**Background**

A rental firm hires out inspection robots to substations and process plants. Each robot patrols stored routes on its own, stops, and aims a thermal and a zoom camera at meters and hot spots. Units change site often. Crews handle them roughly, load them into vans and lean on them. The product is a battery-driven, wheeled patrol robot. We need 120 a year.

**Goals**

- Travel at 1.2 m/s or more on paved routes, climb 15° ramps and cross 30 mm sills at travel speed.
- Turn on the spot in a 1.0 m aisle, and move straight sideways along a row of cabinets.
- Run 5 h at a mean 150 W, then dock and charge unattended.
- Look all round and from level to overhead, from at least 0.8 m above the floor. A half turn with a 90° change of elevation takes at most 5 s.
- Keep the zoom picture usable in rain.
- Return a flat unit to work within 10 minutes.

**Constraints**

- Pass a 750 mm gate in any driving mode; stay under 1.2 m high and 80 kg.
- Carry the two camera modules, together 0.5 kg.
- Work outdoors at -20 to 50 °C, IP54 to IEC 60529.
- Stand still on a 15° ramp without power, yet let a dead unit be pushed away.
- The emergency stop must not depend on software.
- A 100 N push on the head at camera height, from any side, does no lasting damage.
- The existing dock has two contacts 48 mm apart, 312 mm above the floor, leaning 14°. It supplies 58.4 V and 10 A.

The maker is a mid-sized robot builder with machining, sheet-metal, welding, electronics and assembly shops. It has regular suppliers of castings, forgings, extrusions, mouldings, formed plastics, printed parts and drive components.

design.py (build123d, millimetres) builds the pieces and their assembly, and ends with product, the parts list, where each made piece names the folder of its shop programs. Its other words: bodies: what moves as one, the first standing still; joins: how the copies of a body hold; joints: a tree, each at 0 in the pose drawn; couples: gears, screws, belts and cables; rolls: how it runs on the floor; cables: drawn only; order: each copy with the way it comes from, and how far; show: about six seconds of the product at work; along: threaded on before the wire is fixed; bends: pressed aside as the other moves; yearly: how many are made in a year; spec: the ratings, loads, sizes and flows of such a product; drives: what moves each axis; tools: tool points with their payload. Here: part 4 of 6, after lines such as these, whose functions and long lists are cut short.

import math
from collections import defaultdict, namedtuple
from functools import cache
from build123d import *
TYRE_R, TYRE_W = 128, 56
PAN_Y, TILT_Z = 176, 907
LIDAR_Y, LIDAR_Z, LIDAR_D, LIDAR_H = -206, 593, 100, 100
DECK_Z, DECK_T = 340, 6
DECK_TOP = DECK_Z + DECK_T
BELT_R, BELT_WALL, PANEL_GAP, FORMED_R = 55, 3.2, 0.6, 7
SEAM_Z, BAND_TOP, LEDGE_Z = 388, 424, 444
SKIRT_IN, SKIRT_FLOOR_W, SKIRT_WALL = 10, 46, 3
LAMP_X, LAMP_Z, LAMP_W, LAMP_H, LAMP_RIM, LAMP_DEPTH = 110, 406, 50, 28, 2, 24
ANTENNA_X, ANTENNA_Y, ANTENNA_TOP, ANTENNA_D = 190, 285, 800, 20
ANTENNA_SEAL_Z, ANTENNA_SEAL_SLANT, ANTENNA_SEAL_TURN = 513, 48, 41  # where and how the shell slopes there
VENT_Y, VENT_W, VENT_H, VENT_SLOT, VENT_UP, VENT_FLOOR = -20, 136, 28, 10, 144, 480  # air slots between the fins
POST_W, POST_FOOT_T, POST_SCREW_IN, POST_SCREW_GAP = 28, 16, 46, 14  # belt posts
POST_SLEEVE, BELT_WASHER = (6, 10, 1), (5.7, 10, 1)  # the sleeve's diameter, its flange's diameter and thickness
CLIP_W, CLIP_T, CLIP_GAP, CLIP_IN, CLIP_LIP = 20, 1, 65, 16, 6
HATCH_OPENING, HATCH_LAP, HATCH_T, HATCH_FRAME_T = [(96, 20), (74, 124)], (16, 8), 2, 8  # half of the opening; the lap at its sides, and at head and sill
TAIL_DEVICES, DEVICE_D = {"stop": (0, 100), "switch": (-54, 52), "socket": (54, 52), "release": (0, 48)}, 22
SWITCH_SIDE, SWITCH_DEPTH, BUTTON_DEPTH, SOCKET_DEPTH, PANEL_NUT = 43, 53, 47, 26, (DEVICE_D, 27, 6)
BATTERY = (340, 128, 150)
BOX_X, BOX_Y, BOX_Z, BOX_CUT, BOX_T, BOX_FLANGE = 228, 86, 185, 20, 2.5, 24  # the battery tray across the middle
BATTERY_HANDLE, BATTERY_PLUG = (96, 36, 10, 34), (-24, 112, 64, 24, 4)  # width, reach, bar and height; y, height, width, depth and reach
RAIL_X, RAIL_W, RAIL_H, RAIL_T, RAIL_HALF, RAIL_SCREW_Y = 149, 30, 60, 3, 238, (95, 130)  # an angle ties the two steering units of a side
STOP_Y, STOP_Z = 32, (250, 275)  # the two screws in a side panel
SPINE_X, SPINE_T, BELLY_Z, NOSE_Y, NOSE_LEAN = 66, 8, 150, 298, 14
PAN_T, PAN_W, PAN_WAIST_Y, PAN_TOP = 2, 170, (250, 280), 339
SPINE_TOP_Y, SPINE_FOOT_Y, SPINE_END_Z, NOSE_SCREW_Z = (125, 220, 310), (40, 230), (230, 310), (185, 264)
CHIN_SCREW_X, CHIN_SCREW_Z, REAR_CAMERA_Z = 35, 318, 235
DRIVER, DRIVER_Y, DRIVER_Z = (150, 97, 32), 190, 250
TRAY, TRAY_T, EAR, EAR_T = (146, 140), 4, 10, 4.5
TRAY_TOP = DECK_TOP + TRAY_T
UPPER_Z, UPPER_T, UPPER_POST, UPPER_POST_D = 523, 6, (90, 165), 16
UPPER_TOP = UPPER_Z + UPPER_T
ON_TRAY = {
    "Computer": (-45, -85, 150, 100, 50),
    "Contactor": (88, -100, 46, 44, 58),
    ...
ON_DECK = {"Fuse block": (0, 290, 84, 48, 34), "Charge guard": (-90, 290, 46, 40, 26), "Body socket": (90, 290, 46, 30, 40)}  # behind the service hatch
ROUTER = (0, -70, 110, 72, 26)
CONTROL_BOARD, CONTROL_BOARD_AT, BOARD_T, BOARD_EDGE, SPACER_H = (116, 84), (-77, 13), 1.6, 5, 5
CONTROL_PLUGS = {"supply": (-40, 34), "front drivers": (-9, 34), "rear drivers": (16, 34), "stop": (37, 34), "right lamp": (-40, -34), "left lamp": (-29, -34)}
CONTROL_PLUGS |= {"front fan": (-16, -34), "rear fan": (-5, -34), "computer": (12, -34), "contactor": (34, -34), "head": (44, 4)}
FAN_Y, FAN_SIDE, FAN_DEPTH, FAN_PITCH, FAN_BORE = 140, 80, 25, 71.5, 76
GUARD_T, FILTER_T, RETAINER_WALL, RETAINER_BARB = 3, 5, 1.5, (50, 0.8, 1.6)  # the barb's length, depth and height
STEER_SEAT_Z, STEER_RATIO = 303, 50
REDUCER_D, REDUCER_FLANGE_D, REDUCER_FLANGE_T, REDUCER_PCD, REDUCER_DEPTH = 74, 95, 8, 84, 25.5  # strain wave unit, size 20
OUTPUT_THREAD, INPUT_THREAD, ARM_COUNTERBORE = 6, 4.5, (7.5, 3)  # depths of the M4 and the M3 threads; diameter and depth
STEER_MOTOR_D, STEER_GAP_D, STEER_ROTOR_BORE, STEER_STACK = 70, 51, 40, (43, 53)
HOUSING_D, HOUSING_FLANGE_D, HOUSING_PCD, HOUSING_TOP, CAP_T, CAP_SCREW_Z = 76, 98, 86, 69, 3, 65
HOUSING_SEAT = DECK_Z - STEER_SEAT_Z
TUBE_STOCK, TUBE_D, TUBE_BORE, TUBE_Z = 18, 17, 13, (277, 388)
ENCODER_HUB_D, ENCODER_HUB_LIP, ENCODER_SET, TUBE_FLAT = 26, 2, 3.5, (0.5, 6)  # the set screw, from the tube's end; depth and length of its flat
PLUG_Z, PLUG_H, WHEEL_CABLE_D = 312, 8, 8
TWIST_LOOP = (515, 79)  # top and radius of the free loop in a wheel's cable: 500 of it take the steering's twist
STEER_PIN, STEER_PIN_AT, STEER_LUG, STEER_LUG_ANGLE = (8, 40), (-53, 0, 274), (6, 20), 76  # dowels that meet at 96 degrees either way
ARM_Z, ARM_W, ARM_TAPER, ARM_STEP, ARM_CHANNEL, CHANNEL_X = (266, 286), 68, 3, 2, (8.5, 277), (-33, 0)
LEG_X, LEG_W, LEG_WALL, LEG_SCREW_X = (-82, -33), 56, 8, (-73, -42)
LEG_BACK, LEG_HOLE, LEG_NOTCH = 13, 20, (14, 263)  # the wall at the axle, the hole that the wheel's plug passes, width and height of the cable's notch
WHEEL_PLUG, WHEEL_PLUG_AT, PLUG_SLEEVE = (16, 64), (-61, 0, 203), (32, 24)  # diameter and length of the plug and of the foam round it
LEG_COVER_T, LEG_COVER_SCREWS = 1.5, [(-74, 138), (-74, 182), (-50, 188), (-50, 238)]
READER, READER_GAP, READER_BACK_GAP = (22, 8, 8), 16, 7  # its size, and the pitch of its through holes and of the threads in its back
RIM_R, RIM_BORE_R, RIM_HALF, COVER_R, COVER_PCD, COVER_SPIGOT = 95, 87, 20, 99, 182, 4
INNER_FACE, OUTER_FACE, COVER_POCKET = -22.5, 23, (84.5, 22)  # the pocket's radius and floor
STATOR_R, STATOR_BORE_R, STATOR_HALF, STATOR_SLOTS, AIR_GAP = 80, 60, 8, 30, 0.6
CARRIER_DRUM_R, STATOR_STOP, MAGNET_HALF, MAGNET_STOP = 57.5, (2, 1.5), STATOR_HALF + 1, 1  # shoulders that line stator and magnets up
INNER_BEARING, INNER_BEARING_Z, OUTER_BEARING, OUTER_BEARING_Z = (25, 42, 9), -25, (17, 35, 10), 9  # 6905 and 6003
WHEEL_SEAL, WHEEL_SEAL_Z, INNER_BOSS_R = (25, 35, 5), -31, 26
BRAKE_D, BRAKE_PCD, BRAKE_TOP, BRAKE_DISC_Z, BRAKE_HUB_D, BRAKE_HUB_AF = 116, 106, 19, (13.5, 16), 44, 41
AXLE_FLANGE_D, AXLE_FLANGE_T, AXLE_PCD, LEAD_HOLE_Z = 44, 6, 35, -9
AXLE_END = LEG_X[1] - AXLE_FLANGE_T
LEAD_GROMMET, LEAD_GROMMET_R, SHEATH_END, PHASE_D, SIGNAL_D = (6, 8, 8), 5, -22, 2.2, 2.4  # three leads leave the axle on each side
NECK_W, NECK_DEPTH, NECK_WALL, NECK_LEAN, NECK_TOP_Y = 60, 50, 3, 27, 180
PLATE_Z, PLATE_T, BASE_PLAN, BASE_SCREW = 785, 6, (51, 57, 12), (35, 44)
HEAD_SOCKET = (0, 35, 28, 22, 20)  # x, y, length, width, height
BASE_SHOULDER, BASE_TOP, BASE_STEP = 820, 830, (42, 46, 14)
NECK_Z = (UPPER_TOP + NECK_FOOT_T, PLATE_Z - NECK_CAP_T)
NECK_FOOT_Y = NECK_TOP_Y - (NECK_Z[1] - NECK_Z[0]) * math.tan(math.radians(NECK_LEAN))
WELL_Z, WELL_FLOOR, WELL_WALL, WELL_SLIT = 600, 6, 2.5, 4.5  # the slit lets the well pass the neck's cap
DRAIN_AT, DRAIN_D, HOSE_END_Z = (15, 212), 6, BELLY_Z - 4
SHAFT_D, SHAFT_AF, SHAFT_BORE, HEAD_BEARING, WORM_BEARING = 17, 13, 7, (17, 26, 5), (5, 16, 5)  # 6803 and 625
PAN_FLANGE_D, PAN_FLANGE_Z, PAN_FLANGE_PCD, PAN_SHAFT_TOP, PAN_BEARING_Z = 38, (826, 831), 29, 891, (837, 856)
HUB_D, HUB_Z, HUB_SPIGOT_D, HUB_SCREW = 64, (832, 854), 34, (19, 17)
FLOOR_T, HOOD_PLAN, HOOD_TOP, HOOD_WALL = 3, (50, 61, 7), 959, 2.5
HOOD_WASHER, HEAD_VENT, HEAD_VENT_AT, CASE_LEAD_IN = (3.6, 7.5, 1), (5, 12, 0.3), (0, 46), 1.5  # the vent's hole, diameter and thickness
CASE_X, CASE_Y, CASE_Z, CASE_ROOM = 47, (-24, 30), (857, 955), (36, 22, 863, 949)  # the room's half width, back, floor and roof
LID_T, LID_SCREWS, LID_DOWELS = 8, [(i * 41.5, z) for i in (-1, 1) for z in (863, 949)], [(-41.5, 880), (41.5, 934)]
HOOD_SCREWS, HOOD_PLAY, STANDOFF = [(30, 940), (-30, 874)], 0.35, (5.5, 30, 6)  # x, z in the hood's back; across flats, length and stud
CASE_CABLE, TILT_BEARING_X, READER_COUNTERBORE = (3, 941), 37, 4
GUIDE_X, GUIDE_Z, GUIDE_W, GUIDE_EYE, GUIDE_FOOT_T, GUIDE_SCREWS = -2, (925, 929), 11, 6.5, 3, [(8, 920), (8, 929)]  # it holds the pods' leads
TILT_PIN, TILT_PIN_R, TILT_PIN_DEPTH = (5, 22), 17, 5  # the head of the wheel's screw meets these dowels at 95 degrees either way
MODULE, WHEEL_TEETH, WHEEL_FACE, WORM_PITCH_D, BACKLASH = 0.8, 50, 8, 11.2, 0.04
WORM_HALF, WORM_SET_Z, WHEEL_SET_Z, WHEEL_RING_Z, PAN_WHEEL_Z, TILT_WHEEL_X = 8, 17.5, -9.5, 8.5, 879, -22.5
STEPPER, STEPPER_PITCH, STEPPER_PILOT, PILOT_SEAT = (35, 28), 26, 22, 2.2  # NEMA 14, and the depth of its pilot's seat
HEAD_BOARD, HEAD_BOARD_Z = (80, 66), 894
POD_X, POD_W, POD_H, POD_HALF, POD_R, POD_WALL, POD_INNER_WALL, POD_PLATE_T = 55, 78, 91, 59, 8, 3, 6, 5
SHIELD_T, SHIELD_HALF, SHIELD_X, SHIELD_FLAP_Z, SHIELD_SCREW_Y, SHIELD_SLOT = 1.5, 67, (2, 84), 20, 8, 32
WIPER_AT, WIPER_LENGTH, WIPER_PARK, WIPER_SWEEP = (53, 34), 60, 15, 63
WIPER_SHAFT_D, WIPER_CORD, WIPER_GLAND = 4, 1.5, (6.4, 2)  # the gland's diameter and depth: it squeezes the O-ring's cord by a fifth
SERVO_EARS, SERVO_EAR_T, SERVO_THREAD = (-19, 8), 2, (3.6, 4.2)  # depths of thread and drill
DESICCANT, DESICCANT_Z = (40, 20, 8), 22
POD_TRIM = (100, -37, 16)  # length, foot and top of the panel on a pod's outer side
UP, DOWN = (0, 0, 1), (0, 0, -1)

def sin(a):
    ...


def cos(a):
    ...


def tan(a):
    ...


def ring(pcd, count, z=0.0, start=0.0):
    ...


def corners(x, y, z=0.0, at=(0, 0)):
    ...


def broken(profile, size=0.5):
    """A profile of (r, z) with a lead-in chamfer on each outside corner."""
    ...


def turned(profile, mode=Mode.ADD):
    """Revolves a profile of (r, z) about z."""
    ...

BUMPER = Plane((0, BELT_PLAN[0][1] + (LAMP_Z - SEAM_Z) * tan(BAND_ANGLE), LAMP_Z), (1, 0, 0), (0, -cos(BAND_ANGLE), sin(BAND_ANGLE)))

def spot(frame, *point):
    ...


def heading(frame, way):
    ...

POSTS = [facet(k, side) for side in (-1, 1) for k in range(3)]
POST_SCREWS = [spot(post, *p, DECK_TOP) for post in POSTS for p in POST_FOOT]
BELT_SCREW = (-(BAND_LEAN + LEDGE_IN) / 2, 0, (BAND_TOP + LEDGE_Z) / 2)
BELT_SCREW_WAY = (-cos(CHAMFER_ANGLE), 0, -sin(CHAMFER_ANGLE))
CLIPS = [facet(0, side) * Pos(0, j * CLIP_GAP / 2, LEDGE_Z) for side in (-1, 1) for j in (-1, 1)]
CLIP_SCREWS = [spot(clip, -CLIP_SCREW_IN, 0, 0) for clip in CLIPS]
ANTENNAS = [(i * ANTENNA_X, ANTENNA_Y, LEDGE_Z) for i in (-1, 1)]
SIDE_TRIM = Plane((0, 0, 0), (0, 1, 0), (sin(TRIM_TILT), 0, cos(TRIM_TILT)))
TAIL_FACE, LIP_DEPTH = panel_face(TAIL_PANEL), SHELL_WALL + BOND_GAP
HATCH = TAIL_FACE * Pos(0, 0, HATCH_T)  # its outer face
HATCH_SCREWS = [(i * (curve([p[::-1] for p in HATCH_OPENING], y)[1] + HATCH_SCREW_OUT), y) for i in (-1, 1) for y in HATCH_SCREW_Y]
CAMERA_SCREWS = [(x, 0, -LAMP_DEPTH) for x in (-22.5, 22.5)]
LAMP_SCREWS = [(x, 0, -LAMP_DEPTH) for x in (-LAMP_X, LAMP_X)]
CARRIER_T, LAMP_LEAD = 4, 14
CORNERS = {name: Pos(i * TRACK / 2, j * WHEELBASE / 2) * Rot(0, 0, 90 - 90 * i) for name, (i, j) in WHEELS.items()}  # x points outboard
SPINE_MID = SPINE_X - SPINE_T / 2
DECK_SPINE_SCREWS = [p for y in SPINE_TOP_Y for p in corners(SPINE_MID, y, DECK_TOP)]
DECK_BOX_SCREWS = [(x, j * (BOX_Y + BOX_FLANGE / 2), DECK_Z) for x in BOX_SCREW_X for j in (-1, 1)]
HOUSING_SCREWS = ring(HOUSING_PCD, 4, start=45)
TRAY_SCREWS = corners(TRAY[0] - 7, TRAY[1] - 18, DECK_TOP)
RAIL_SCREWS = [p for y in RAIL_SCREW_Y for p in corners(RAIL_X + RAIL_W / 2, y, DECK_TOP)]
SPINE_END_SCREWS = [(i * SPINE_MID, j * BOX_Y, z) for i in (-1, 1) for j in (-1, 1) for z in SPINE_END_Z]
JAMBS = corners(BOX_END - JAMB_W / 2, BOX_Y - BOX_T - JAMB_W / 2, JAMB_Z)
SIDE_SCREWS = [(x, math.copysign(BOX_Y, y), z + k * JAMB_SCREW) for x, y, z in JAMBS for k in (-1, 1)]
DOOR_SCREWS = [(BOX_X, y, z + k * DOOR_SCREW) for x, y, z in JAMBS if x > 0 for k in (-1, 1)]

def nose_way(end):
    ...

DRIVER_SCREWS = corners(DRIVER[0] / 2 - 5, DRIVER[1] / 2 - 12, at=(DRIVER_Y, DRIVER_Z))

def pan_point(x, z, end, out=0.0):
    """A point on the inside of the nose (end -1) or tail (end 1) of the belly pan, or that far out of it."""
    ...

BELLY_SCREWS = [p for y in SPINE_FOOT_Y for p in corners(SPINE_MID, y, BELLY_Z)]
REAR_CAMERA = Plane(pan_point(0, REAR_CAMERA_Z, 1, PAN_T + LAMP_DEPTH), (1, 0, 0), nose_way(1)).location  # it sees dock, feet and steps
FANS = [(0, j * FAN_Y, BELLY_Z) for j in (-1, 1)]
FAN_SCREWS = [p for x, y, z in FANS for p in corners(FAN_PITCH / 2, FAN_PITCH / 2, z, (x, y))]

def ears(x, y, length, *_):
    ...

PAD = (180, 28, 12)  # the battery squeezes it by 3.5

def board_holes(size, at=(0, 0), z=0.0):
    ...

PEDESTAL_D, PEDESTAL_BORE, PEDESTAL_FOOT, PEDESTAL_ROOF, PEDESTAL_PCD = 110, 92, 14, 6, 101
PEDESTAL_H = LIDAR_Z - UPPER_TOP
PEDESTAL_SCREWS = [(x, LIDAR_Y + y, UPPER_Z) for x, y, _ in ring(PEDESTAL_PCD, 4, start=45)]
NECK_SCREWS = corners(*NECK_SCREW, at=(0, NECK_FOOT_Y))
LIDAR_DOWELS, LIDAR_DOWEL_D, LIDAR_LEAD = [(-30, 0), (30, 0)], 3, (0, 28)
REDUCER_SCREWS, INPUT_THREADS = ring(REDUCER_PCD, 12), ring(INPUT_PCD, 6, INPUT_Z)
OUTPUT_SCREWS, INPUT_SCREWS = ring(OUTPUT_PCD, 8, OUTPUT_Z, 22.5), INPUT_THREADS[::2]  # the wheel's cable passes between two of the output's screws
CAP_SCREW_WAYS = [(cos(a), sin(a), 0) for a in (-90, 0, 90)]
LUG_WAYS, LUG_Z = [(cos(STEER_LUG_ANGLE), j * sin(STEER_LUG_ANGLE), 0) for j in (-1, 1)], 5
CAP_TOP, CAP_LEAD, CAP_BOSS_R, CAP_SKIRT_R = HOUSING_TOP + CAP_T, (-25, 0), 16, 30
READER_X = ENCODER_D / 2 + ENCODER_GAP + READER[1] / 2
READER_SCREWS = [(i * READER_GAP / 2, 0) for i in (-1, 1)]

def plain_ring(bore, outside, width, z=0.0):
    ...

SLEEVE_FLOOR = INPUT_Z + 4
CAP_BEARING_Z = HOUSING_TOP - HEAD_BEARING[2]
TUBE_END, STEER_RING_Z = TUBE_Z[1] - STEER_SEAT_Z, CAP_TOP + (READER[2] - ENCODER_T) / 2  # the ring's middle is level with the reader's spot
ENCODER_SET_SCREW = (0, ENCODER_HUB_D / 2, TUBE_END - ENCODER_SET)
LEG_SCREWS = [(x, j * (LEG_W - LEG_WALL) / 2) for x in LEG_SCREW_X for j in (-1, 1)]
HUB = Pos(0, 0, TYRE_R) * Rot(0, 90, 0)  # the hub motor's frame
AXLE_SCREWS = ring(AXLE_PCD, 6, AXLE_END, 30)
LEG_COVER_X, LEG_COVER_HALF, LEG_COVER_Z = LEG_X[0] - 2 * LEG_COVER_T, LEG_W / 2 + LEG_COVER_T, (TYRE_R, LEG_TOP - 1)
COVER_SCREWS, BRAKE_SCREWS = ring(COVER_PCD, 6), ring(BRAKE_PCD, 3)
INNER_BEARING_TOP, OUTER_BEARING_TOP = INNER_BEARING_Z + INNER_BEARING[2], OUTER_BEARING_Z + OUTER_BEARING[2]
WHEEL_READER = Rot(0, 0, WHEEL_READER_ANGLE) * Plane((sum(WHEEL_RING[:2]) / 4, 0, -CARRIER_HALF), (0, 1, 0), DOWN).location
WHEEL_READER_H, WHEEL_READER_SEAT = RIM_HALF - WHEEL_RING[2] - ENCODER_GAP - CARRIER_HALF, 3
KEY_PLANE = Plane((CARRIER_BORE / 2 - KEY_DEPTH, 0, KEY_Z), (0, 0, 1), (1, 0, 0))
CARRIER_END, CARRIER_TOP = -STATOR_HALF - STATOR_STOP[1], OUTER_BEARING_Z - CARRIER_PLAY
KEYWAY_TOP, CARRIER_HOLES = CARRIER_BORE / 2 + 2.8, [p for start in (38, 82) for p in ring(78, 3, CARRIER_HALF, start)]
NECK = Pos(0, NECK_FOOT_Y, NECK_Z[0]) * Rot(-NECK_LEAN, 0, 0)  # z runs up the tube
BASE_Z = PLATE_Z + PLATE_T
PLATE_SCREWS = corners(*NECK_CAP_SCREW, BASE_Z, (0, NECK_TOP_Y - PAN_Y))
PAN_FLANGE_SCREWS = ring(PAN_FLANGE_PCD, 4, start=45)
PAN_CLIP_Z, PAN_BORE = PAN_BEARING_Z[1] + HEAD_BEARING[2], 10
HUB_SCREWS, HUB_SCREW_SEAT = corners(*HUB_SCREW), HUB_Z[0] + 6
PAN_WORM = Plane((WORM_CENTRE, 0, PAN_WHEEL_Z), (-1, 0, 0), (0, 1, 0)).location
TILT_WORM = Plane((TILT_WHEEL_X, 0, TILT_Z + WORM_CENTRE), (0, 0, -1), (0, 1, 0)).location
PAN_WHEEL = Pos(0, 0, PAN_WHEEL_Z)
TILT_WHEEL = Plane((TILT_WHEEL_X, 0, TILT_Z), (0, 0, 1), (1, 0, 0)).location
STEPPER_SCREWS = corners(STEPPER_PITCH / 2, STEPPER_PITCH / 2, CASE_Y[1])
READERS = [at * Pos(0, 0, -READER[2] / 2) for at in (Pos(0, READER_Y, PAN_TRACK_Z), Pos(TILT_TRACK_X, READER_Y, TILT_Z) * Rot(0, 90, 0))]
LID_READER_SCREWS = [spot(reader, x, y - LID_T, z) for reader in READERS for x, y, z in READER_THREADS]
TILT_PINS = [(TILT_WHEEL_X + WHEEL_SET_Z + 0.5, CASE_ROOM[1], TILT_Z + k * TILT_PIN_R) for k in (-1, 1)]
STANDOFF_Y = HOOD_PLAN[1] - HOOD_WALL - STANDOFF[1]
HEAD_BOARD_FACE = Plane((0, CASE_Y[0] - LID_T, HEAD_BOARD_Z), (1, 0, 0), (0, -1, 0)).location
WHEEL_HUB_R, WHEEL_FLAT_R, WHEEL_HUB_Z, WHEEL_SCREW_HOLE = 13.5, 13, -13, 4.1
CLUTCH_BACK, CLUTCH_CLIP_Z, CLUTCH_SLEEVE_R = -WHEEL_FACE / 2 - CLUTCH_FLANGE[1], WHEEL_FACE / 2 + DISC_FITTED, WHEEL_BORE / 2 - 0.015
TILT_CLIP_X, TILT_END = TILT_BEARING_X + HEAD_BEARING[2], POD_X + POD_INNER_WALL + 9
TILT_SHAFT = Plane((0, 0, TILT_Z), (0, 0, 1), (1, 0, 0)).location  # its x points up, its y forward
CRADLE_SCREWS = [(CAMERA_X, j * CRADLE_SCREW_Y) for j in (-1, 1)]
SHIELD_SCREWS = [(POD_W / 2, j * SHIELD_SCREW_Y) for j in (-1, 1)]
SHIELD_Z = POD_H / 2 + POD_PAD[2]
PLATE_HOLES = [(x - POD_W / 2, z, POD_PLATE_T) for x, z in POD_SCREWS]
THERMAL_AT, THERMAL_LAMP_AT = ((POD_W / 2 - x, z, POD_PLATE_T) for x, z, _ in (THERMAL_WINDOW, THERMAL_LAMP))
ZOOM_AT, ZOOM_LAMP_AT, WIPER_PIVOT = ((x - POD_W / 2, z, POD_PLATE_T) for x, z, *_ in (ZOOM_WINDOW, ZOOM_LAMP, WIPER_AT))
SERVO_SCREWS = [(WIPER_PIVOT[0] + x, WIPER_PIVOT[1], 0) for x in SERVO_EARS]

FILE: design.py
def bearing_split(size):
    return size[0] + 0.32 * (size[1] - size[0])


def make_inner_ring(size):
    return plain_ring(size[0], bearing_split(size), size[2])


def make_outer_ring(size):
    return plain_ring(bearing_split(size) + 0.1, size[1], size[2])


def make_shaft_seal(size):
    bore, outside, width = size
    with BuildPart() as seal:
        turned([(bore / 2, 0), (outside / 2, 0), (outside / 2, width), (outside / 2 - 1, width), (outside / 2 - 1, 1), (bore / 2 + 1, 1), (bore / 2 + 1, width - 0.5), (bore / 2, width - 0.5)])
    return seal.part


def make_circlip_ring(size):
    inner = size.groove / 2  # it sits on the groove's floor
    across = size.gap / 2 + size.lug_w / 2  # from the middle to a plier hole
    with BuildPart() as ring:
        with BuildSketch() as flat:
            with Locations((0, 0.2 * size.b)):
                Circle(inner + 0.8 * size.b)  # off centre: the ring thins towards its lugs
            with Locations((-across, -0.6 * inner), (across, -0.6 * inner)):
                Rectangle(size.lug_w, inner + size.lug, align=(Align.CENTER, Align.MAX))
            Circle(inner + size.lug, mode=Mode.INTERSECT)
            Circle(inner, mode=Mode.SUBTRACT)
            Rectangle(size.gap, inner + 2 * size.lug, align=(Align.CENTER, Align.MAX), mode=Mode.SUBTRACT)
            fillet(flat.vertices(), 0.15 * size.b)
            down = math.sqrt((inner + size.lug - size.hole) ** 2 - across**2)
            with Locations((-across, -down), (across, -down)):
                Circle(size.hole / 2, mode=Mode.SUBTRACT)  # for the pliers
        extrude(amount=size.t)
    return ring.part


def make_dowel(d, length):
    with BuildPart() as pin:
        turned(broken([(0, 0), (d / 2, 0), (d / 2, length), (0, length)], d / 10))
    return pin.part


# ================================================================ where each copy stands, and the order of assembly
LEFT, RIGHT, REAR, FRONT = (1, 0, 0), (-1, 0, 0), (0, 1, 0), (0, -1, 0)
HERE = Location()
PLACES, BODIES, JOINS = defaultdict(list), defaultdict(list, chassis=[]), []
STANDARDS = {"Cap screw": "ISO4762", "Button screw": "ISO7380", "Bright button screw": "ISO7380", "Countersunk screw": "ISO10642", "Set screw": "ISO4026", "Tapping screw": "TAPPING"}


def facing(point, way, x=None):
    """A place at the point, with its z along the way."""
    return (Plane(point, x, way) if x else Plane(point, z_dir=way)).location


def screw_size(name):
    """Standard, diameter and length of a screw that is named like "Cap screw M4x12"."""
    kind, size = name.split(",")[0].rsplit(" ", 1)
    return (STANDARDS[kind], *(float(v) for v in size.lstrip("M").split("x")))


class Bench:
    """A group that is built aside, and its steps. Places and ways are given in the bench's frame."""

    def __init__(self, name, frame=HERE, body="chassis"):
        self.name, self.frame, self.body, self.steps = name, frame, body, []

    def copy(self, name, at=HERE, body=None):
        PLACES[name].append(self.frame * at)
        BODIES[body or self.body].append(f"{name}-{len(PLACES[name])}")
        return BODIES[body or self.body][-1]

    def step(self, copies, way=UP, travel=40):
        if not self.steps:
            self.steps.append({"put": copies})
        elif isinstance(way, list):
            self.steps.append({"put": copies, "path": [heading(self.frame, move) for move in way]})
        else:
            self.steps.append({"put": copies, "from": heading(self.frame, way), "travel": travel})
        return copies

    def put(self, name, at=HERE, way=UP, travel=40, body=None, **joined):
        """One copy; glue=, press=, snap= or weld= name what it is joined to."""
        (copy,) = self.step([self.copy(name, at, body)], way, travel)
        JOINS.extend([copy, other, how] for how, other in joined.items())
        return copy

    def many(self, name, places, way=UP, travel=40, body=None):
        return self.step([self.copy(name, at, body) for at in places], way, travel)

    def unit(self, parts, at=HERE, way=UP, travel=40):
        """The parts of one bought unit, each with the body that carries it."""
        return self.step([self.copy(name, at, body) for name, body in parts.items()], way, travel)

    def screws(self, name, points, out, body=None, locked=True):
        """Machine screws get thread lock, but not beside ABS or ASA, which it cracks."""
        name += ", thread lock" * (locked and not name.startswith("Tapping"))
        return self.many(name, [facing(p, out) for p in points], out, screw_size(name)[2] + 6, body)

    def take(self, bench, way=UP, travel=40):
        self.steps.append({"group": bench.name, "steps": bench.steps})
        self.step(["@" + bench.name], way, travel)

    def aside(self, name, at=HERE, body=None):
        return Bench(name, self.frame * at, body or self.body)


def at_height(points, z):
    return [(p[0], p[1], z) for p in points]


def bearing(bench, number, at, way, inner, outer, seat, how="press", travel=30):
    """A ball bearing pressed or bonded into its seat; its rings turn with two bodies."""
    rings = bench.unit({f"Bearing {number} inner ring": inner, f"Bearing {number} outer ring": outer}, at, way, travel)
    JOINS.append([rings[1], seat, how])
    return rings[0]


def build_chassis(robot):
    robot.put("Battery tray")
    robot.many("Door jamb", [Pos(p) for p in JAMBS], UP, 140)
    for j in (-1, 1):
        robot.screws("Bright button screw M4x12", [p for p in SIDE_SCREWS if p[1] * j > 0], (0, j, 0))
    for k, (i, j, _) in enumerate(corners(1, 1), 1):
        spine = robot.aside(f"spine {k}")
        spine.put("Spine plate mirrored" if i == j else "Spine plate", facing((i * SPINE_MID, 0, 0), (j, 0, 0), (0, j, 0)))
        inner, inward = i * (SPINE_X - SPINE_T), (-i, 0, 0)
        spine.put("Wheel driver" if i > 0 else "Steering driver", facing((inner, j * DRIVER_Y, DRIVER_Z), inward, REAR), inward)
        spine.screws("Cap screw M4x10", [(inner - i * EAR_T, j * y, z) for y, z, _ in DRIVER_SCREWS], inward)
        robot.take(spine, (0, j, 0), 140)
    for j in (-1, 1):
        robot.screws("Button screw M4x12", [(x, y - j * BOX_T, z) for x, y, z in SPINE_END_SCREWS if y * j > 0], (0, -j, 0))

    pan = robot.aside("belly pan")
    pan.put("Belly pan")
    pan.put("Chin", way=nose_way(-1))
    pan.screws("Tapping screw 3.5x9.5", [pan_point(i * CHIN_SCREW_X, CHIN_SCREW_Z, -1) for i in (-1, 1)], tuple(-Vector(nose_way(-1))))
    dock = facing(pan_point(0, CHIN_SCREW_Z, 1, PAN_T), nose_way(1), LEFT)
    body, *contacts = pan.step([pan.copy("Charge block", dock)] + [pan.copy("Charge contact", dock * Pos(i * 24, 0, 18)) for i in (-1, 1)], nose_way(1))
    JOINS.extend([contact, body, "glue"] for contact in contacts)  # the block is bought with its sprung contacts in it
    pan.screws("Cap screw M4x10", [pan_point(i * CHIN_SCREW_X, CHIN_SCREW_Z, 1) for i in (-1, 1)], tuple(-Vector(nose_way(1))))
    pan.put("Depth camera", REAR_CAMERA, nose_way(1))
    pan.screws("Button screw M3x6", [spot(REAR_CAMERA, x, y, z - PAN_T) for x, y, z in CAMERA_SCREWS], heading(REAR_CAMERA, DOWN))
    pan.many("Fan", [facing((x, y, z + FAN_DEPTH), DOWN, LEFT) for x, y, z in FANS])
    mouths = [facing((x, y, z - PAN_T), DOWN, LEFT) for x, y, z in FANS]
    guards = pan.many("Fan guard", mouths, DOWN)
    pan.screws("Tapping screw 4.8x16", at_height(FAN_SCREWS, BELLY_Z - PAN_T - GUARD_T), DOWN)
    pan.many("Air filter", mouths, DOWN, 15)
    for mouth, guard in zip(mouths, guards):
        pan.put("Filter retainer", mouth, DOWN, 15, snap=guard)
    robot.take(pan, DOWN, 210)
    robot.screws("Button screw M4x12", at_height(BELLY_SCREWS, BELLY_Z - PAN_T), DOWN)
    for end in (-1, 1):
        robot.screws("Button screw M4x12", [pan_point(i * SPINE_MID, z, end, PAN_T) for i in (-1, 1) for z in NOSE_SCREW_Z], nose_way(end))

    deck = robot.aside("deck")
    deck.put("Deck")
    deck.many("Upper post", [Pos(p) for p in corners(*UPPER_POST, DECK_TOP)])
    deck.screws("Cap screw M6x16", corners(*UPPER_POST, DECK_Z), DOWN)
    deck.many("Deck rail", [HERE, Rot(0, 0, 180)])
    deck.screws("Cap screw M5x8", at_height(RAIL_SCREWS, DECK_TOP + RAIL_T), UP)
    robot.take(deck)
    robot.screws("Countersunk screw M4x16", DECK_SPINE_SCREWS, UP)
    robot.screws("Cap screw M4x8", at_height(DECK_BOX_SCREWS, DECK_Z - BOX_T), DOWN)


def build_battery(robot):
    """The battery goes in last, from the side, as it does when it is changed."""
    robot.put("Battery", Pos(0, 0, BOX_Z + BOX_T), LEFT, BOX_X + BATTERY[0] / 2 + BATTERY_HANDLE[1] + 10)
    for i in (-1, 1):
        side = robot.aside(f"side panel {(i + 3) // 2}", Rot(0, 0, 90 - 90 * i))
        side.put("Side panel")
        side.put("Battery stop", way=RIGHT)
        side.screws("Tapping screw 3.5x13", [(BOX_X, STOP_Y, z) for z in STOP_Z], LEFT)
        robot.take(side, (i, 0, 0), 70)
        robot.screws("Button screw M4x12", [(i * x, y, z) for x, y, z in DOOR_SCREWS], (i, 0, 0), locked=False)


def build_wheel(name, corner):
    fixed, turning = f"{name} knuckle", f"{name} wheel"
    wheel = Bench(f"{name} hub wheel", corner * HUB, fixed)
    axle = wheel.put("Axle")
    inner = wheel.aside(f"{name} inner cover", body=turning)
    cover = inner.put("Inner cover")
    inner.put("Wheel seal", Pos(0, 0, WHEEL_SEAL_Z), DOWN, 15, press=cover)
    bearing(inner, 6905, Pos(0, 0, INNER_BEARING_Z), UP, fixed, turning, cover)
    inner.put("Wheel encoder ring", Pos(0, 0, -RIM_HALF), glue=cover)
    wheel.take(inner, UP, 60)
    wheel.put("Axle circlip", Pos(0, 0, INNER_BEARING_TOP), snap=axle)
    for j in (-1, 1):
        wheel.put("Lead grommet", facing((0, j * LEAD_GROMMET_R, LEAD_HOLE_Z), (0, j, 0)), (0, j, 0), 100, glue=axle)
    wheel.put("Key", KEY_PLANE.location, LEFT, 15)
    core = wheel.aside(f"{name} stator")
    carrier = core.put("Stator carrier", press=axle)
    stator, _ = core.unit({"Hub stator": fixed, "Hub windings": fixed})
    JOINS.append([stator, carrier, "glue"])
    core.put("Wheel encoder reader", WHEEL_READER, DOWN)
    core.screws("Cap screw M2.5x8", [spot(WHEEL_READER, *p, WHEEL_READER_SEAT) for p in READER_SCREWS], DOWN)
    wheel.take(core)
    wheel.unit({"Brake body": fixed, "Brake disc": turning})
    wheel.screws("Button screw M4x20", at_height(BRAKE_SCREWS, BRAKE_TOP), UP)
    wheel.put("Tube plug", Pos(0, 0, AXLE_END + 3), DOWN, 15, press=axle)

    rotor = wheel.aside(f"{name} rim", body=turning)
    rim = rotor.put("Rim")
    rotor.put("Magnet ring", glue=rim)
    rotor.put("Tyre", travel=60, glue=rim)
    wheel.take(rotor, UP, 60)  # three long studs in the rim's threads run in the inner cover's holes, and keep the magnets off the stator on the way
    wheel.screws("Bright button screw M4x12", at_height(COVER_SCREWS, INNER_FACE), DOWN, turning)
    outer = wheel.aside(f"{name} outer cover", body=turning)
    bearing(outer, 6003, Pos(0, 0, OUTER_BEARING_Z), DOWN, fixed, turning, outer.put("Outer cover"))
    wheel.take(outer, UP, 30)
    wheel.screws("Bright button screw M4x12", at_height(COVER_SCREWS, OUTER_FACE), UP, turning)
    return wheel


def build_corner(robot, name, corner):
    knuckle, rotor = f"{name} knuckle", f"{name} steering rotor"
    unit = Bench(f"{name} corner", corner * Pos(0, 0, STEER_SEAT_Z))
    housing = unit.put("Steering housing")
    for way in LUG_WAYS:
        unit.put("Steering stop lug", facing((0, 0, LUG_Z), way) * Pos(0, 0, REDUCER_D / 2 + 0.5), way, 20, press=housing)
    stator, _ = unit.unit({"Steering stator": "chassis", "Steering windings": "chassis"})
    JOINS.append([stator, housing, "glue"])
    unit.unit({"Reducer housing": "chassis", "Reducer output": knuckle, "Reducer input": rotor}, way=DOWN, travel=45)
    unit.screws("Cap screw M3x16", at_height(REDUCER_SCREWS, -REDUCER_FLANGE_T), DOWN)
    sleeve = unit.aside(f"{name} rotor sleeve", body=rotor)
    sleeve.put("Steering rotor", glue=sleeve.put("Rotor sleeve"))
    unit.take(sleeve, UP, 50)
    unit.screws("Cap screw M3x8", at_height(INPUT_SCREWS, SLEEVE_FLOOR), UP, rotor)

    arm = Bench(f"{name} arm", corner, knuckle)
    yoke = arm.put("Knuckle arm")
    tube = arm.put("Cable tube", Pos(0, 0, TUBE_Z[0]), press=yoke)
    arm.put("Steering stop pin", Pos(STEER_PIN_AT), press=yoke)
    arm.put("Tube plug", Pos(0, 0, PLUG_Z), UP, 85, press=tube)
    leg = arm.put("Knuckle leg", way=DOWN)
    arm.screws("Cap screw M4x25", at_height(LEG_SCREWS, ARM_Z[1]), UP)
    unit.take(arm, DOWN, 115)
    unit.screws("Cap screw M4x20", at_height(OUTPUT_SCREWS, ARM_Z[0] + ARM_COUNTERBORE[1] - STEER_SEAT_Z), DOWN, knuckle)
    unit.take(build_wheel(name, corner), LEFT, 80)
    floor = Pos(0, 0, -STEER_SEAT_Z)
    unit.screws("Cap screw M5x12", [spot(floor * HUB, x, y, LEG_X[1] - LEG_BACK) for x, y, _ in AXLE_SCREWS], RIGHT, knuckle)
    plug = unit.aside(f"{name} plug", floor * Pos(WHEEL_PLUG_AT), knuckle)
    plug.put("Wheel plug", travel=50, press=plug.put("Plug sleeve", glue=leg))
    unit.take(plug, RIGHT, 50)
    unit.put("Knuckle cover", floor, RIGHT, 30, knuckle)
    for j in (-1, 1):
        unit.screws("Bright button screw M4x6", [(x, j * LEG_COVER_HALF, z - STEER_SEAT_Z) for x, z in LEG_COVER_SCREWS], (0, j, 0), knuckle)
    robot.take(unit, DOWN, 260)

    top = Bench(name, unit.frame)
    top.steps = robot.steps
    top.screws("Cap screw M5x16", [(x, y, HOUSING_SEAT + DECK_T) for x, y, _ in HOUSING_SCREWS if x > 0], UP)
    top.screws("Cap screw M5x20", [(x, y, HOUSING_SEAT + DECK_T + RAIL_T) for x, y, _ in HOUSING_SCREWS if x < 0], UP)
    cap = top.aside(f"{name} cap")
    lid = cap.put("Steering cap")
    cap.put("Grommet", Pos(*CAP_LEAD, HOUSING_TOP), travel=10, snap=lid)
    bearing(cap, 6803, Pos(0, 0, CAP_BEARING_Z), DOWN, knuckle, "chassis", lid)
    top.take(cap)
    for way in CAP_SCREW_WAYS:
        top.screws("Button screw M3x8", [(way[0] * HOUSING_D / 2, way[1] * HOUSING_D / 2, CAP_SCREW_Z)], way)
    hub = top.aside(f"{name} encoder hub", body=knuckle)
    hub.put("Encoder ring", Pos(0, 0, STEER_RING_Z), DOWN, 10, glue=hub.put("Encoder hub"))
    top.take(hub)
    top.screws("Set screw M3x5", [ENCODER_SET_SCREW], REAR, knuckle)
    top.put("Cable bush", Pos(0, 0, TUBE_END + ENCODER_HUB_LIP), travel=15, body=knuckle, press=tube)
    reader = Pos(READER_X, 0, CAP_TOP) * Rot(0, 0, 90)
    top.put("Encoder reader", reader)
    top.screws("Cap screw M2.5x8", [spot(reader, *p, READER[2] - 3) for p in READER_SCREWS], UP)


def mount_board(bench, name, size, face):
    """A circuit board on four spacers."""
    out = heading(face, UP)
    bench.many("Board spacer", [face * Pos(p) for p in board_holes(size)], out, 12)
    bench.put(name, face * Pos(0, 0, SPACER_H), out, 30)
    bench.screws("Cap screw M3x10", [spot(face, *p) for p in board_holes(size, z=SPACER_H + BOARD_T)], out)


def build_electronics(robot):
    robot.put("Seam seal", travel=200, glue=robot.put("Skirt", travel=200))
    for k, place in enumerate(POSTS):
        post = robot.aside(f"belt post {k + 1}", place)
        out = tuple(-Vector(BELT_SCREW_WAY))
        post.put("Insert M5", facing(Vector(BELT_SCREW) - Vector(out) * BELT_WALL, out), out, 15, press=post.put("Belt post"))  # pressed in hot
        robot.take(post, UP, 100)
    robot.many("Post sleeve", [Pos(p) for p in POST_SCREWS], UP, 25)
    robot.screws("Cap screw M4x25", at_height(POST_SCREWS, DECK_TOP + SKIRT_WALL + POST_FOOT_T + POST_SLEEVE[2]), UP, locked=False)

    tray = robot.aside("electronics")
    plate = tray.put("Electronics tray")
    for j in (-1, 1):
        tray.put("Battery pad", Pos(0, j * 26, DECK_TOP - PAD[2]), DOWN, glue=plate)
    for name, size in ON_TRAY.items():
        tray.put(name, Pos(*size[:2], TRAY_TOP), UP, 70)
        abs_case = name == "Release battery"
        tray.screws("Button screw M4x8" if abs_case else "Cap screw M4x8", at_height(ears(*size), TRAY_TOP + EAR_T), UP, locked=not abs_case)
    mount_board(tray, "Control board", CONTROL_BOARD, Pos(*CONTROL_BOARD_AT, TRAY_TOP))
    robot.take(tray, UP, 200)
    robot.screws("Cap screw M4x10", at_height(TRAY_SCREWS, TRAY_TOP), UP)
    for name, size in ON_DECK.items():
        robot.put(name, Pos(*size[:2], DECK_TOP), UP, 70)
        robot.screws("Cap screw M4x10", at_height(ears(*size), DECK_TOP + EAR_T), UP)


def build_upper_frame(robot):
    frame = robot.aside("upper frame")
    frame.put("Upper plate")
    frame.put("Router", Pos(*ROUTER[:2], UPPER_TOP))
    frame.screws("Cap screw M4x10", at_height(ears(*ROUTER), UPPER_TOP + EAR_T), UP)
    mast = frame.aside("lidar", Pos(0, LIDAR_Y, UPPER_TOP))
    pedestal = mast.put("Lidar pedestal")
    collar = mast.put("Lidar collar", travel=70, glue=pedestal)
    mast.put("Lidar seal", travel=70, glue=collar)
    for p in LIDAR_DOWELS:
        mast.put("Dowel pin", Pos(*p, PEDESTAL_H - PEDESTAL_ROOF), press=pedestal)
    mast.unit(dict.fromkeys(("Lidar base", "Lidar window", "Lidar cap")), Pos(0, 0, PEDESTAL_H), UP, 60)
    mast.put("Lidar screw", facing((0, 0, PEDESTAL_H - PEDESTAL_ROOF), DOWN), DOWN, 75)
    frame.take(mast)
    frame.screws("Cap screw M4x12", PEDESTAL_SCREWS, DOWN)
    neck = frame.aside("neck")
    tube = neck.put("Neck tube", NECK, weld=neck.put("Neck foot", Pos(0, NECK_FOOT_Y, UPPER_TOP)))
    neck.put("Neck cap", Pos(0, NECK_TOP_Y, NECK_Z[1]), weld=tube)
    frame.take(neck)
    frame.screws("Cap screw M6x12", at_height(NECK_SCREWS, NECK_Z[0]), UP)
    well = frame.put("Neck well", way=heading(NECK, UP), travel=240, glue=tube)
    frame.put("Well seal", way=heading(NECK, UP), travel=15, glue=well)
    tape = frame.put("Panel tape", NECK, heading(NECK, FRONT), 12, glue=tube)
    frame.put("Neck panel", NECK, heading(NECK, FRONT), 12, glue=tape)
    frame.put("Head plate", HEAD)
    frame.screws("Countersunk screw M5x12", [spot(HEAD, *p) for p in PLATE_SCREWS], UP)
    frame.put("Head socket", HEAD * Pos(*HEAD_SOCKET[:2], BASE_Z))
    frame.screws("Cap screw M4x10", [spot(HEAD, *p, BASE_Z + EAR_T) for p in ears(*HEAD_SOCKET)], UP)
    robot.take(frame)
    robot.screws("Cap screw M6x16", corners(*UPPER_POST, UPPER_TOP), UP)
    robot.put("Drain hose", Pos(DRAIN_AT), DOWN, WELL_Z - BELLY_Z + 20, glue=well)


def build_bodywork(robot):
    body = robot.aside("bodywork")
    bumper, out = BUMPER.location, tuple(BUMPER.z_dir)
    back = tuple(-BUMPER.z_dir)
    belt = body.put("Belt")
    body.put("Bumper carrier", bumper, back, glue=belt)
    body.many("Headlight", [bumper * Pos(i * LAMP_X, 0) for i in (-1, 1)], out)
    body.screws("Cap screw M4x10", [spot(bumper, x, y, z - CARRIER_T) for x, y, z in LAMP_SCREWS], back)
    body.put("Depth camera", bumper, out)
    body.screws("Cap screw M3x8", [spot(bumper, x, y, z - CARRIER_T) for x, y, z in CAMERA_SCREWS], back)
    body.many("Shell clip", CLIPS)
    body.screws("Button screw M4x12", at_height(CLIP_SCREWS, LEDGE_Z + CLIP_T), UP, locked=False)
    body.many("Lock nut M4", [facing(p, DOWN) for p in at_height(CLIP_SCREWS, LEDGE_Z - BELT_WALL)], DOWN, 12)
    for foot in ANTENNAS:
        base, rod = body.unit(dict.fromkeys(("Antenna base", "Antenna rod")), Pos(foot), UP, 100)
        JOINS.append([base, rod, "glue"])  # the antenna is bought in one piece
        body.put("Antenna seal", Pos(*foot[:2], ANTENNA_SEAL_Z) * Rot(0, 0, 90 - math.copysign(ANTENNA_SEAL_TURN, foot[0])), UP, 320, glue=base)
        body.put("Antenna nut", Pos(foot) * facing((0, 0, -BELT_WALL), DOWN), DOWN, 18)
    tail = body.aside("tail panel")
    panels = [tail.put("Tail panel")]
    for p in HATCH_SCREWS:
        tail.put("Insert M4", TAIL_FACE * Pos(p), heading(HATCH, UP), 15, press=panels[0])  # pressed in hot
    tail.put("Hatch seal", TAIL_FACE, heading(HATCH, UP), 20, glue=panels[0])
    body.take(tail, UP, 130)
    panels.append(body.put("Nose panel"))
    for i, side in ((1, "left"), (-1, "right")):
        panels.append(body.put(f"Grille {side}", Rot(0, 0, 90 - 90 * i) * SIDE_TRIM.location))
        body.put("Air duct", Pos(0, VENT_Y) * Rot(0, 0, 90 - 90 * i), (-i, 0, 0), 30, glue=panels[-1])
    shell = body.put("Shell", travel=360)
    JOINS.extend([panel, other, "glue"] for panel in panels for other in (belt, shell))
    robot.take(body, UP, 420)
    for post in POSTS:
        seat = facing(spot(post, *BELT_SCREW), heading(post, tuple(-Vector(BELT_SCREW_WAY))))
        robot.put("Sealing washer", seat, heading(seat, UP), 10)
        robot.screws("Button screw M5x10", [spot(seat, 0, 0, BELT_WASHER[2])], heading(seat, UP), locked=False)


def build_hatch(robot):
    """The bodywork's loom is plugged into the body socket through the opening, and then the hatch closes it."""
    hatch = robot.aside("service hatch", HATCH)
    hatch.put("Service hatch")
    for device, parts in (("stop", ("Stop button body", "Stop button head")), ("release", ("Brake release switch",)), ("socket", ("Charge socket",))):
        fitted = hatch.unit(dict.fromkeys(parts), Pos(TAIL_DEVICES[device]), UP, 60)
        hatch.put("Panel nut M22", facing((*TAIL_DEVICES[device], -HATCH_T), DOWN), DOWN, 50)
    hatch.put("Socket cap", Pos(TAIL_DEVICES["socket"]), travel=15, press=fitted[0])
    for name, way in (("Main switch", DOWN), ("Panel nut M22", UP)):
        hatch.put(name, Pos(TAIL_DEVICES["switch"]), way, 32)
    robot.take(hatch, heading(HATCH, UP), 70)
    robot.screws("Button screw M4x8", [spot(HATCH, *p, 0) for p in HATCH_SCREWS], heading(HATCH, UP), locked=False)


def build_worm_wheel(head, axis, place, body):
    """Wheel, clutch and encoder ring go on and off the shaft as one; a press holds the spring down while the circlip goes in."""
    wheel = head.aside(f"{axis} wheel", place, body)
    hub = wheel.put("Clutch hub")
    wheel.put("Worm wheel")
    wheel.put("Clutch spring", Pos(0, 0, WHEEL_FACE / 2))
    wheel.put("Clutch circlip", Pos(0, 0, CLUTCH_CLIP_Z), snap=hub)
    wheel.put("Encoder ring", Pos(0, 0, WHEEL_RING_Z), glue=hub)
    return wheel

def build_gear_case(head):
    case = head.put("Gear case")
    head.many("Hood standoff", [facing((x, STANDOFF_Y, z), REAR) for x, z in HOOD_SCREWS], REAR, 12)
    for name, place in (("pan worm", PAN_WORM), ("tilt worm", TILT_WORM)):
        motor = head.aside(f"{name} motor", place)
        motor.unit({"Stepper": "head", "Stepper shaft": name})
        motor.put("Worm", way=DOWN, body=name)
        motor.screws("Set screw M3x4", [(-6, 0, WORM_SET_Z)], RIGHT, name)
        head.take(motor, REAR, 70)
        head.screws("Cap screw M3x25", [spot(place, x, y, z + STEPPER[1] - 7) for x, y, z in STEPPER_SCREWS], REAR)

    ends = [facing((0, 0, TILT_Z), (i, 0, 0)) for i in (-1, 1)]
    for end in ends:
        bearing(head, 6803, end * Pos(0, 0, TILT_BEARING_X), heading(end, UP), "pods", "head", case)
    for x, y, z in TILT_PINS:
        head.put("Tilt stop pin", facing((x, y + TILT_PIN_DEPTH, z), FRONT), FRONT, 60, press=case)
    head.take(build_worm_wheel(head, "tilt", TILT_WHEEL, "pods"), [(0, 0, -1.8), (0, -60, 0)])
    shaft = head.put("Tilt shaft", TILT_SHAFT, LEFT, 130, "pods")
    head.screws("Cap screw M4x8", [spot(TILT_WHEEL, 0, WHEEL_FLAT_R, WHEEL_SET_Z)], FRONT, "pods")
    for end in ends:
        head.put("Circlip", end * Pos(0, 0, TILT_CLIP_X), heading(end, UP), body="pods", snap=shaft)
        head.put("Tilt seal", end * Pos(0, 0, CASE_X - TILT_SEAL[2]), heading(end, UP), press=case)

    head.put("Lead guide", way=FRONT, travel=60)
    head.screws("Cap screw M3x8", [(x, CASE_ROOM[1] - GUIDE_FOOT_T, z) for x, z in GUIDE_SCREWS], FRONT)

    head.take(build_worm_wheel(head, "pan", PAN_WHEEL, "chassis"), [(-1.8, 0, 0), (0, -60, 0)])
    pivot = head.aside("pan pivot")
    hub = pivot.put("Pan hub")
    lower = bearing(pivot, 6803, Pos(0, 0, PAN_BEARING_Z[0]), DOWN, "chassis", "head", hub)
    pivot.put("Pan seal", Pos(0, 0, HUB_Z[0]), DOWN, 15, press=hub)
    shaft = pivot.put("Pan shaft", way=DOWN, travel=70, body="chassis")  # a sleeve through the hub's open top backs the lower inner ring
    upper = bearing(pivot, 6803, Pos(0, 0, PAN_BEARING_Z[1]), UP, "chassis", "head", hub, travel=40)  # pressed by both rings, with hub and shaft on a stepped anvil
    JOINS.extend([inner, shaft, "press"] for inner in (lower, upper))
    pivot.put("Circlip", Pos(0, 0, PAN_CLIP_Z), body="chassis", snap=shaft)
    floor = pivot.put("Head floor")
    pivot.put("Floor seal", glue=floor)
    pivot.put("Head vent", Pos(*HEAD_VENT_AT, CASE_Z[0]), glue=floor)
    head.take(pivot, DOWN, 45)
    head.screws("Cap screw M3x25", at_height(HUB_SCREWS, HUB_SCREW_SEAT), DOWN)
    head.screws("Cap screw M4x8", [spot(PAN_WHEEL, 0, -WHEEL_FLAT_R, WHEEL_SET_Z)], FRONT, "chassis")

    for x, z in LID_DOWELS:
        head.put("Dowel pin", facing((x, CASE_Y[0] + 5, z), FRONT), FRONT, press=case)
    cover = head.aside("gear case lid")
    lid = cover.put("Gear case lid")
    for name, place in (("pan worm", PAN_WORM), ("tilt worm", TILT_WORM)):
        bearing(cover, 625, place * Pos(0, 0, CASE_Y[0] - WORM_BEARING[2]), REAR, name, "head", lid, "glue")
    cover.many("Encoder reader", READERS, REAR)
    cover.screws("Cap screw M2.5x8", [(x, y + READER_COUNTERBORE, z) for x, y, z in LID_READER_SCREWS], FRONT)
    head.take(cover, FRONT)
    head.screws("Cap screw M3x16", [(x, CASE_Y[0] - LID_T, z) for x, z in LID_SCREWS], FRONT)
    for name, place in (("pan worm", PAN_WORM), ("tilt worm", TILT_WORM)):
        seat = place * facing((0, 0, CASE_Y[0] - WORM_BEARING[2]), DOWN)
        head.put("Washer M3", seat, FRONT, 10, name)
        head.screws("Button screw M3x6", [spot(seat, 0, 0, SMALL_WASHER[2])], FRONT, name)
    mount_board(head, "Head board", HEAD_BOARD, HEAD_BOARD_FACE)


def pod_end(side, end):
    """The face of a pod's front (end -1) or rear (end 1)."""
    return facing((side * (POD_X + POD_W / 2), end * POD_HALF, TILT_Z), (0, end, 0), (-end, 0, 0))


def build_pod(head, side, kind):
    pod = Bench(kind, head.frame * Pos(side * POD_X, 0, TILT_Z) * Rot(0, 0, 90 - 90 * side), "pods")
    pod.steps = head.steps
    body = pod.put("Pod body", way=LEFT)
    nut_seat = facing((POD_INNER_WALL, 0, 0), LEFT)
    pod.put("Washer M12", nut_seat, LEFT, 80)
    pod.put("Shaft nut, thread lock", nut_seat * Pos(0, 0, WASHER[2]), LEFT, 80)
    pod.put("Camera cradle", way=REAR, travel=100)
    pod.put(f"{kind} camera", way=(0, side, 0), travel=125)
    pod.screws("Countersunk screw M3x20", at_height(CRADLE_SCREWS, -POD_H / 2), DOWN)
    pod.put("Pod side panel", facing((POD_W, 0, sum(POD_TRIM[1:]) / 2), LEFT, REAR), LEFT, glue=body)
    pod.put("Sun shield")
    pod.screws("Button screw M3x6", at_height(SHIELD_SCREWS, SHIELD_Z + SHIELD_T), UP)

    face = head.aside(f"{kind} face", pod_end(side, -1), "pods")
    plate = face.put(f"{kind} plate")
    face.put(f"{kind} window", glue=plate)
    if kind == "Zoom":
        face.put("Fill lamp", Pos(ZOOM_LAMP_AT[:2]), DOWN, glue=plate)
        face.put("Wiper seal", Pos(*WIPER_PIVOT[:2], WIPER_GLAND[1] / 2), DOWN, 10)
        _, shaft = face.unit({"Wiper motor": "pods", "Wiper shaft": "wiper"}, Pos(WIPER_PIVOT[:2]), DOWN)
        face.screws("Cap screw M2x5", at_height(SERVO_SCREWS, -SERVO_EAR_T), DOWN)
        wiper = face.aside("wiper", Pos(WIPER_PIVOT[:2]) * Rot(0, 0, WIPER_PARK), "wiper")
        arm = wiper.put("Wiper arm", press=shaft)  # the shaft's splines are not drawn
        leaf = wiper.put("Wiper spring", way=DOWN, weld=arm)
        spine, _ = wiper.unit(dict.fromkeys(("Blade spine", "Wiper blade")), way=DOWN)
        JOINS.append([spine, leaf, "weld"])
        face.take(wiper)
    else:
        face.put("Status lamp", Pos(THERMAL_LAMP_AT[:2]), DOWN, glue=plate)
    back = head.aside(f"{kind} back", pod_end(side, 1), "pods")
    rear = back.put("Pod rear plate")
    back.put("Desiccant pack", Pos(0, DESICCANT_Z, -DESICCANT[2]), DOWN, glue=rear)
    for bench, cover, way in ((face, plate, FRONT), (back, rear, REAR)):
        bench.put("Pod gasket", way=DOWN, travel=30, glue=cover)
        head.take(bench, way)
    for end in (-1, 1):
        head.screws("Countersunk screw M3x12", [spot(pod_end(side, end), *p) for p in PLATE_HOLES], (0, end, 0), "pods")


def build_head(robot):
    """Four screws and one plug hold the head to the neck; with it off, the bodywork lifts straight up."""
    head = Bench("pan and tilt head", HEAD, "head")
    build_gear_case(head)
    stator, _ = head.unit({"Slip ring stator": "chassis", "Slip ring rotor": "head"}, Pos(0, 0, PAN_FLANGE_Z[0]), DOWN, 20)
    JOINS.append([stator, "Pan shaft-1", "glue"])
    head.put("Head base", way=DOWN, body="chassis")
    head.screws("Cap screw M4x10", at_height(PAN_FLANGE_SCREWS, BASE_SHOULDER), DOWN, "chassis")
    hood = head.aside("hood")
    cover = hood.put("Head hood")
    for i in (-1, 1):
        hood.put("Hood gasket", Rot(0, 0, 90 - 90 * i), [(-10 * i, 0, 0), (0, 0, -90)], glue=cover)
    head.take(hood, UP, 115)
    head.many("Sealing washer M3", [facing((x, HOOD_PLAN[1], z), REAR) for x, z in HOOD_SCREWS], REAR, 10)
    head.screws("Button screw M3x8", [(x, HOOD_PLAN[1] + HOOD_WASHER[2], z) for x, z in HOOD_SCREWS], REAR, locked=False)
    build_pod(head, 1, "Zoom")
    build_pod(head, -1, "Thermal")
    robot.take(head)
    robot.screws("Cap screw M4x16", corners(*BASE_SCREW, PLATE_Z, (0, PAN_Y)), DOWN)


HEAD = Pos(0, PAN_Y)
WASHER, SMALL_WASHER, SHAFT_NUT, TILT_SEAL, PAN_SEAL = (13, 24, 2.5), (3.2, 7, 0.5), (12, 18, 6), (17, 26, 3), (20, 26, 4)
ROBOT = Bench("robot")
build_chassis(ROBOT)
for wheel_name, wheel_corner in CORNERS.items():
    build_corner(ROBOT, wheel_name, wheel_corner)
build_electronics(ROBOT)
build_upper_frame(ROBOT)
build_bodywork(ROBOT)
build_hatch(ROBOT)
build_head(ROBOT)
build_battery(ROBOT)


# ================================================================ harness
def lead(d, colour, *route, frame=HERE):
    """A cable in straight runs with round bends. A name in the route says which body holds the points after it; a point's fourth value is a wider bend's radius."""
    body, stops = "chassis", []
    for item in route:
        if isinstance(item, str):
            body = item
        else:
            stops.append((body, Vector(spot(frame, *item[:3])), item[3] if item[3:] else 3.1 * d))
    runs = [(b[1] - a[1]).normalized() for a, b in zip(stops, stops[1:])]
    through = [(*stops[0][:2], runs[0])]
    for (body, p, radius), a, b in zip(stops[1:], runs, runs[1:]):
        reach = radius * tan(a.get_angle(b) / 2)
        through += [(body, p - a * reach, a), (body, p + b * reach, b)] if reach > 0.1 else [(body, p, a)]
    through.append((*stops[-1][:2], runs[-1]))
    return {"d": d, "finish": f"{colour} rubber", "through": [[body, [round(v, 2) for v in p], [round(v, 4) for v in way]] for body, p, way in through]}


def top_of(unit, dx=0, dy=0):
    x, y, _, _, height = (ON_TRAY | ON_DECK)[unit]
    return (x + dx, y + dy, (TRAY_TOP if unit in ON_TRAY else DECK_TOP) + height)


def board_plug(name):
    dx, dy = CONTROL_PLUGS[name]
    return (CONTROL_BOARD_AT[0] + dx, CONTROL_BOARD_AT[1] + dy, TRAY_TOP + SPACER_H + BOARD_T)


def arch(start, end, z, *between):
    """Up or down from one terminal, across at that height, and up or down to the other."""
    return [start, *at_height([start, *between, end], z), end]


def down_to(end, z, *between):
    """Across at that height, and down to a terminal."""
    return [*at_height([*between, end], z), end]


def driver_plug(i, j, along, across=40):
    return (i * across, j * along, DRIVER_Z + DRIVER[1] / 2)


def hub_leads(knuckle, hub):
    """Inside the axle the wheel's cable parts: three phases leave on one side; Hall sensors, encoder and brake on the other."""
    coils, cores = STATOR_BORE_R + 4.7, [(x, LEAD_HOLE_Z + z) for x, z, _ in ring(2.8, 3, start=90)]
    out = lambda k, j: [knuckle, (cores[k][0], j, SHEATH_END), (cores[k][0], j, cores[k][1]), (cores[k][0], j * 18, cores[k][1])]
    brake = CARRIER_HOLES[3]
    past_drum = lambda a, j: [(r * sin(a), j * r * cos(a), CARRIER_END - 2) for r in (CARRIER_DRUM_R - 12, coils)]
    ends = [past_drum(0, 1), [spot(WHEEL_READER, -8, -READER[1] / 2, 6)], [(*brake[:2], cores[2][1]), brake]]
    phases = [lead(PHASE_D, "orange", *out(k, -1), *past_drum(a, -1), frame=hub) for k, a in enumerate((0, -12, 12))]
    return phases + [lead(SIGNAL_D, "blue", *out(k, 1), *end, frame=hub) for k, end in enumerate(ends)]


def corner_leads(name, i, j):
    """Motor and encoder of a steering unit, and the hub motor's cable through the knuckle, with its plug in the leg."""
    corner, knuckle = CORNERS[name], f"{name} knuckle"
    at = lambda x, z, y=0: spot(corner, x, y, z)
    rise, channel, (leg, _, middle), half = CAP_TOP + STEER_SEAT_Z, LEG_NOTCH[1] + 0.5, WHEEL_PLUG_AT, WHEEL_PLUG[1] / 2
    socket = driver_plug(1, j, 208 + 8 * i)
    loop = [(*p[:2], *TWIST_LOOP) for p in (socket, at(0, 0))]
    down = [knuckle, at(0, PLUG_Z + PLUG_H), at(0, PLUG_Z - 3), at(2, 293), at(2, channel), at(leg, channel), at(leg, middle + half)]
    return [
        lead(WHEEL_CABLE_D, "black", socket, *loop, *down),
        lead(WHEEL_CABLE_D, "black", knuckle, at(leg, middle - half), at(leg, TYRE_R), at(SHEATH_END, TYRE_R)),
        *hub_leads(knuckle, corner * HUB),
        lead(5, "black", *arch(driver_plug(-1, j, 185 + 3 * i), at(CAP_LEAD[0], rise - 7), 414), at(CAP_LEAD[0] - 2.5, STEER_SEAT_Z + STEER_STACK[1] + 5)),
        lead(3, "grey", *arch(driver_plug(-1, j, 238 + 4 * i), at(READER_X, rise + READER[2]), 409, at(READER_X, 0, 32 * i * j))),
    ]


def behind_hatch(device, depth, dx=0):
    x, y = TAIL_DEVICES[device]
    return [spot(HATCH, x + dx, y, -depth), spot(HATCH, x + dx, y, -depth - 24)]


def hatch_loop(device, depth, dx, x, z):
    """From a device on the hatch round a slack loop, which lets the hatch lie beside its opening."""
    back, bend = behind_hatch(device, depth, dx)
    return [back, bend, (x, *bend[1:]), (x, 308, z)]


def battery_lead(k, z):
    """From a pole of the battery's plug up through the deck."""
    y, height, _, _, reach = BATTERY_PLUG
    pole = (BATTERY[0] / 2 + reach, y + 24 - 16 * k, BOX_Z + BOX_T + height)
    return [pole, (pole[0] + 17, *pole[1:]), (pole[0] + 17, pole[1], z)]


def tail_lead(z, x, y):
    """From a unit on the belly pan's tail to under the deck's window."""
    inside = pan_point(0, z, 1, -16)
    return [pan_point(0, z, 1, PAN_T), inside, (x, y, inside[2])]


def power_leads():
    fuse, guard, minus = lambda dx, dy=-17: top_of("Fuse block", dx, dy), lambda dx, dy: top_of("Charge guard", dx, dy), lambda dx, dy: top_of("Negative bar", dx, dy)
    leads = [
        lead(5, "red", *hatch_loop("switch", SWITCH_DEPTH, -10, 118, 428), (156, 308, 428), (156, 60, 428), *battery_lead(0, 428)[::-1]),
        lead(5, "red", *hatch_loop("switch", SWITCH_DEPTH, 10, 134, 420), *down_to(fuse(30, 18), 420)),
        lead(5, "black", *battery_lead(1, 420), *down_to(minus(18, 0), 420)),
        lead(5, "red", *arch(fuse(30), top_of("Contactor", -16, 14), 456)),
        lead(5, "black", *hatch_loop("socket", SOCKET_DEPTH, 0, -128, 412), *down_to(guard(0, 16), 412)),
        lead(5, "black", *tail_lead(CHIN_SCREW_Z, 0, 248), *down_to(guard(16, -15), 400, (0, 248))),
        lead(5, "black", *battery_lead(2, 434), *down_to(guard(-16, -15), 434, (-112, 130))),
        lead(3, "red", *arch(top_of("Contactor", 16, 14), top_of("Brake chopper", 34, -14), 428)),
        lead(3, "black", *arch(minus(10, 6), top_of("Brake chopper", 22, -14), 398)),
        lead(4, "black", *arch(top_of("Converter 24 V", -20, -32), board_plug("supply"), 402)),
        lead(3, "black", *arch(top_of("Converter 24 V", 0, -32), top_of("Release battery", -28, 12), 440)),
        lead(4, "black", *hatch_loop("release", BUTTON_DEPTH, -5, 104, 444), *down_to(top_of("Release battery", 24, 12), 444, (138, 308))),
        lead(4, "black", *arch(top_of("Converter 12 V", -20, -32), top_of("Computer", 60, 46), 426)),
    ]
    for i, name in ((-1, "Converter 24 V"), (1, "Converter 12 V")):
        leads += [lead(3, "red", *arch(fuse(18 * i), top_of(name, 20, 32), 396)), lead(3, "black", *arch(minus(4 * i - 14, 6), top_of(name, 20, -32), 424))]
    for i, j, _ in corners(1, 1):
        leads += [
            lead(3.6, "red", *arch(top_of("Contactor", 8 * i, 4 * j - 10), driver_plug(i, j, 162, 36), 450 + 2 * i)),
            lead(3.6, "black", *arch(minus(8 * i - 4, 3 * j - 5), driver_plug(i, j, 162, 44), 442 + 2 * i)),
        ]
    return leads


def body_loom():
    """Lamps, front camera and antennas: their leads are tied under the belt's ledge and end in one plug, so that the bodywork lifts off."""
    behind = lambda x: [spot(BUMPER.location, x, 0, -LAMP_DEPTH - depth) for depth in (0, 20)]
    flank = lambda i, x: [(i * (x - 80), -300), (i * x, -215), (i * x, 215), (i * (x - 90), x + 108)]
    socket = lambda dx: top_of("Body socket", dx, 7)
    leads = [lead(4, "black", *behind(0), *down_to(socket(0), 434, *flank(1, 218)))]
    for i in (-1, 1):
        leads += [
            lead(2.5, "black", *behind(i * (LAMP_X + LAMP_LEAD)), *down_to(socket(8 * i), 434, *flank(i, 214))),
            lead(3, "black", *arch((i * ANTENNA_X, ANTENNA_Y, LEDGE_Z - 16), socket(16 * i), 414, (i * 150, 324))),
        ]
    return leads
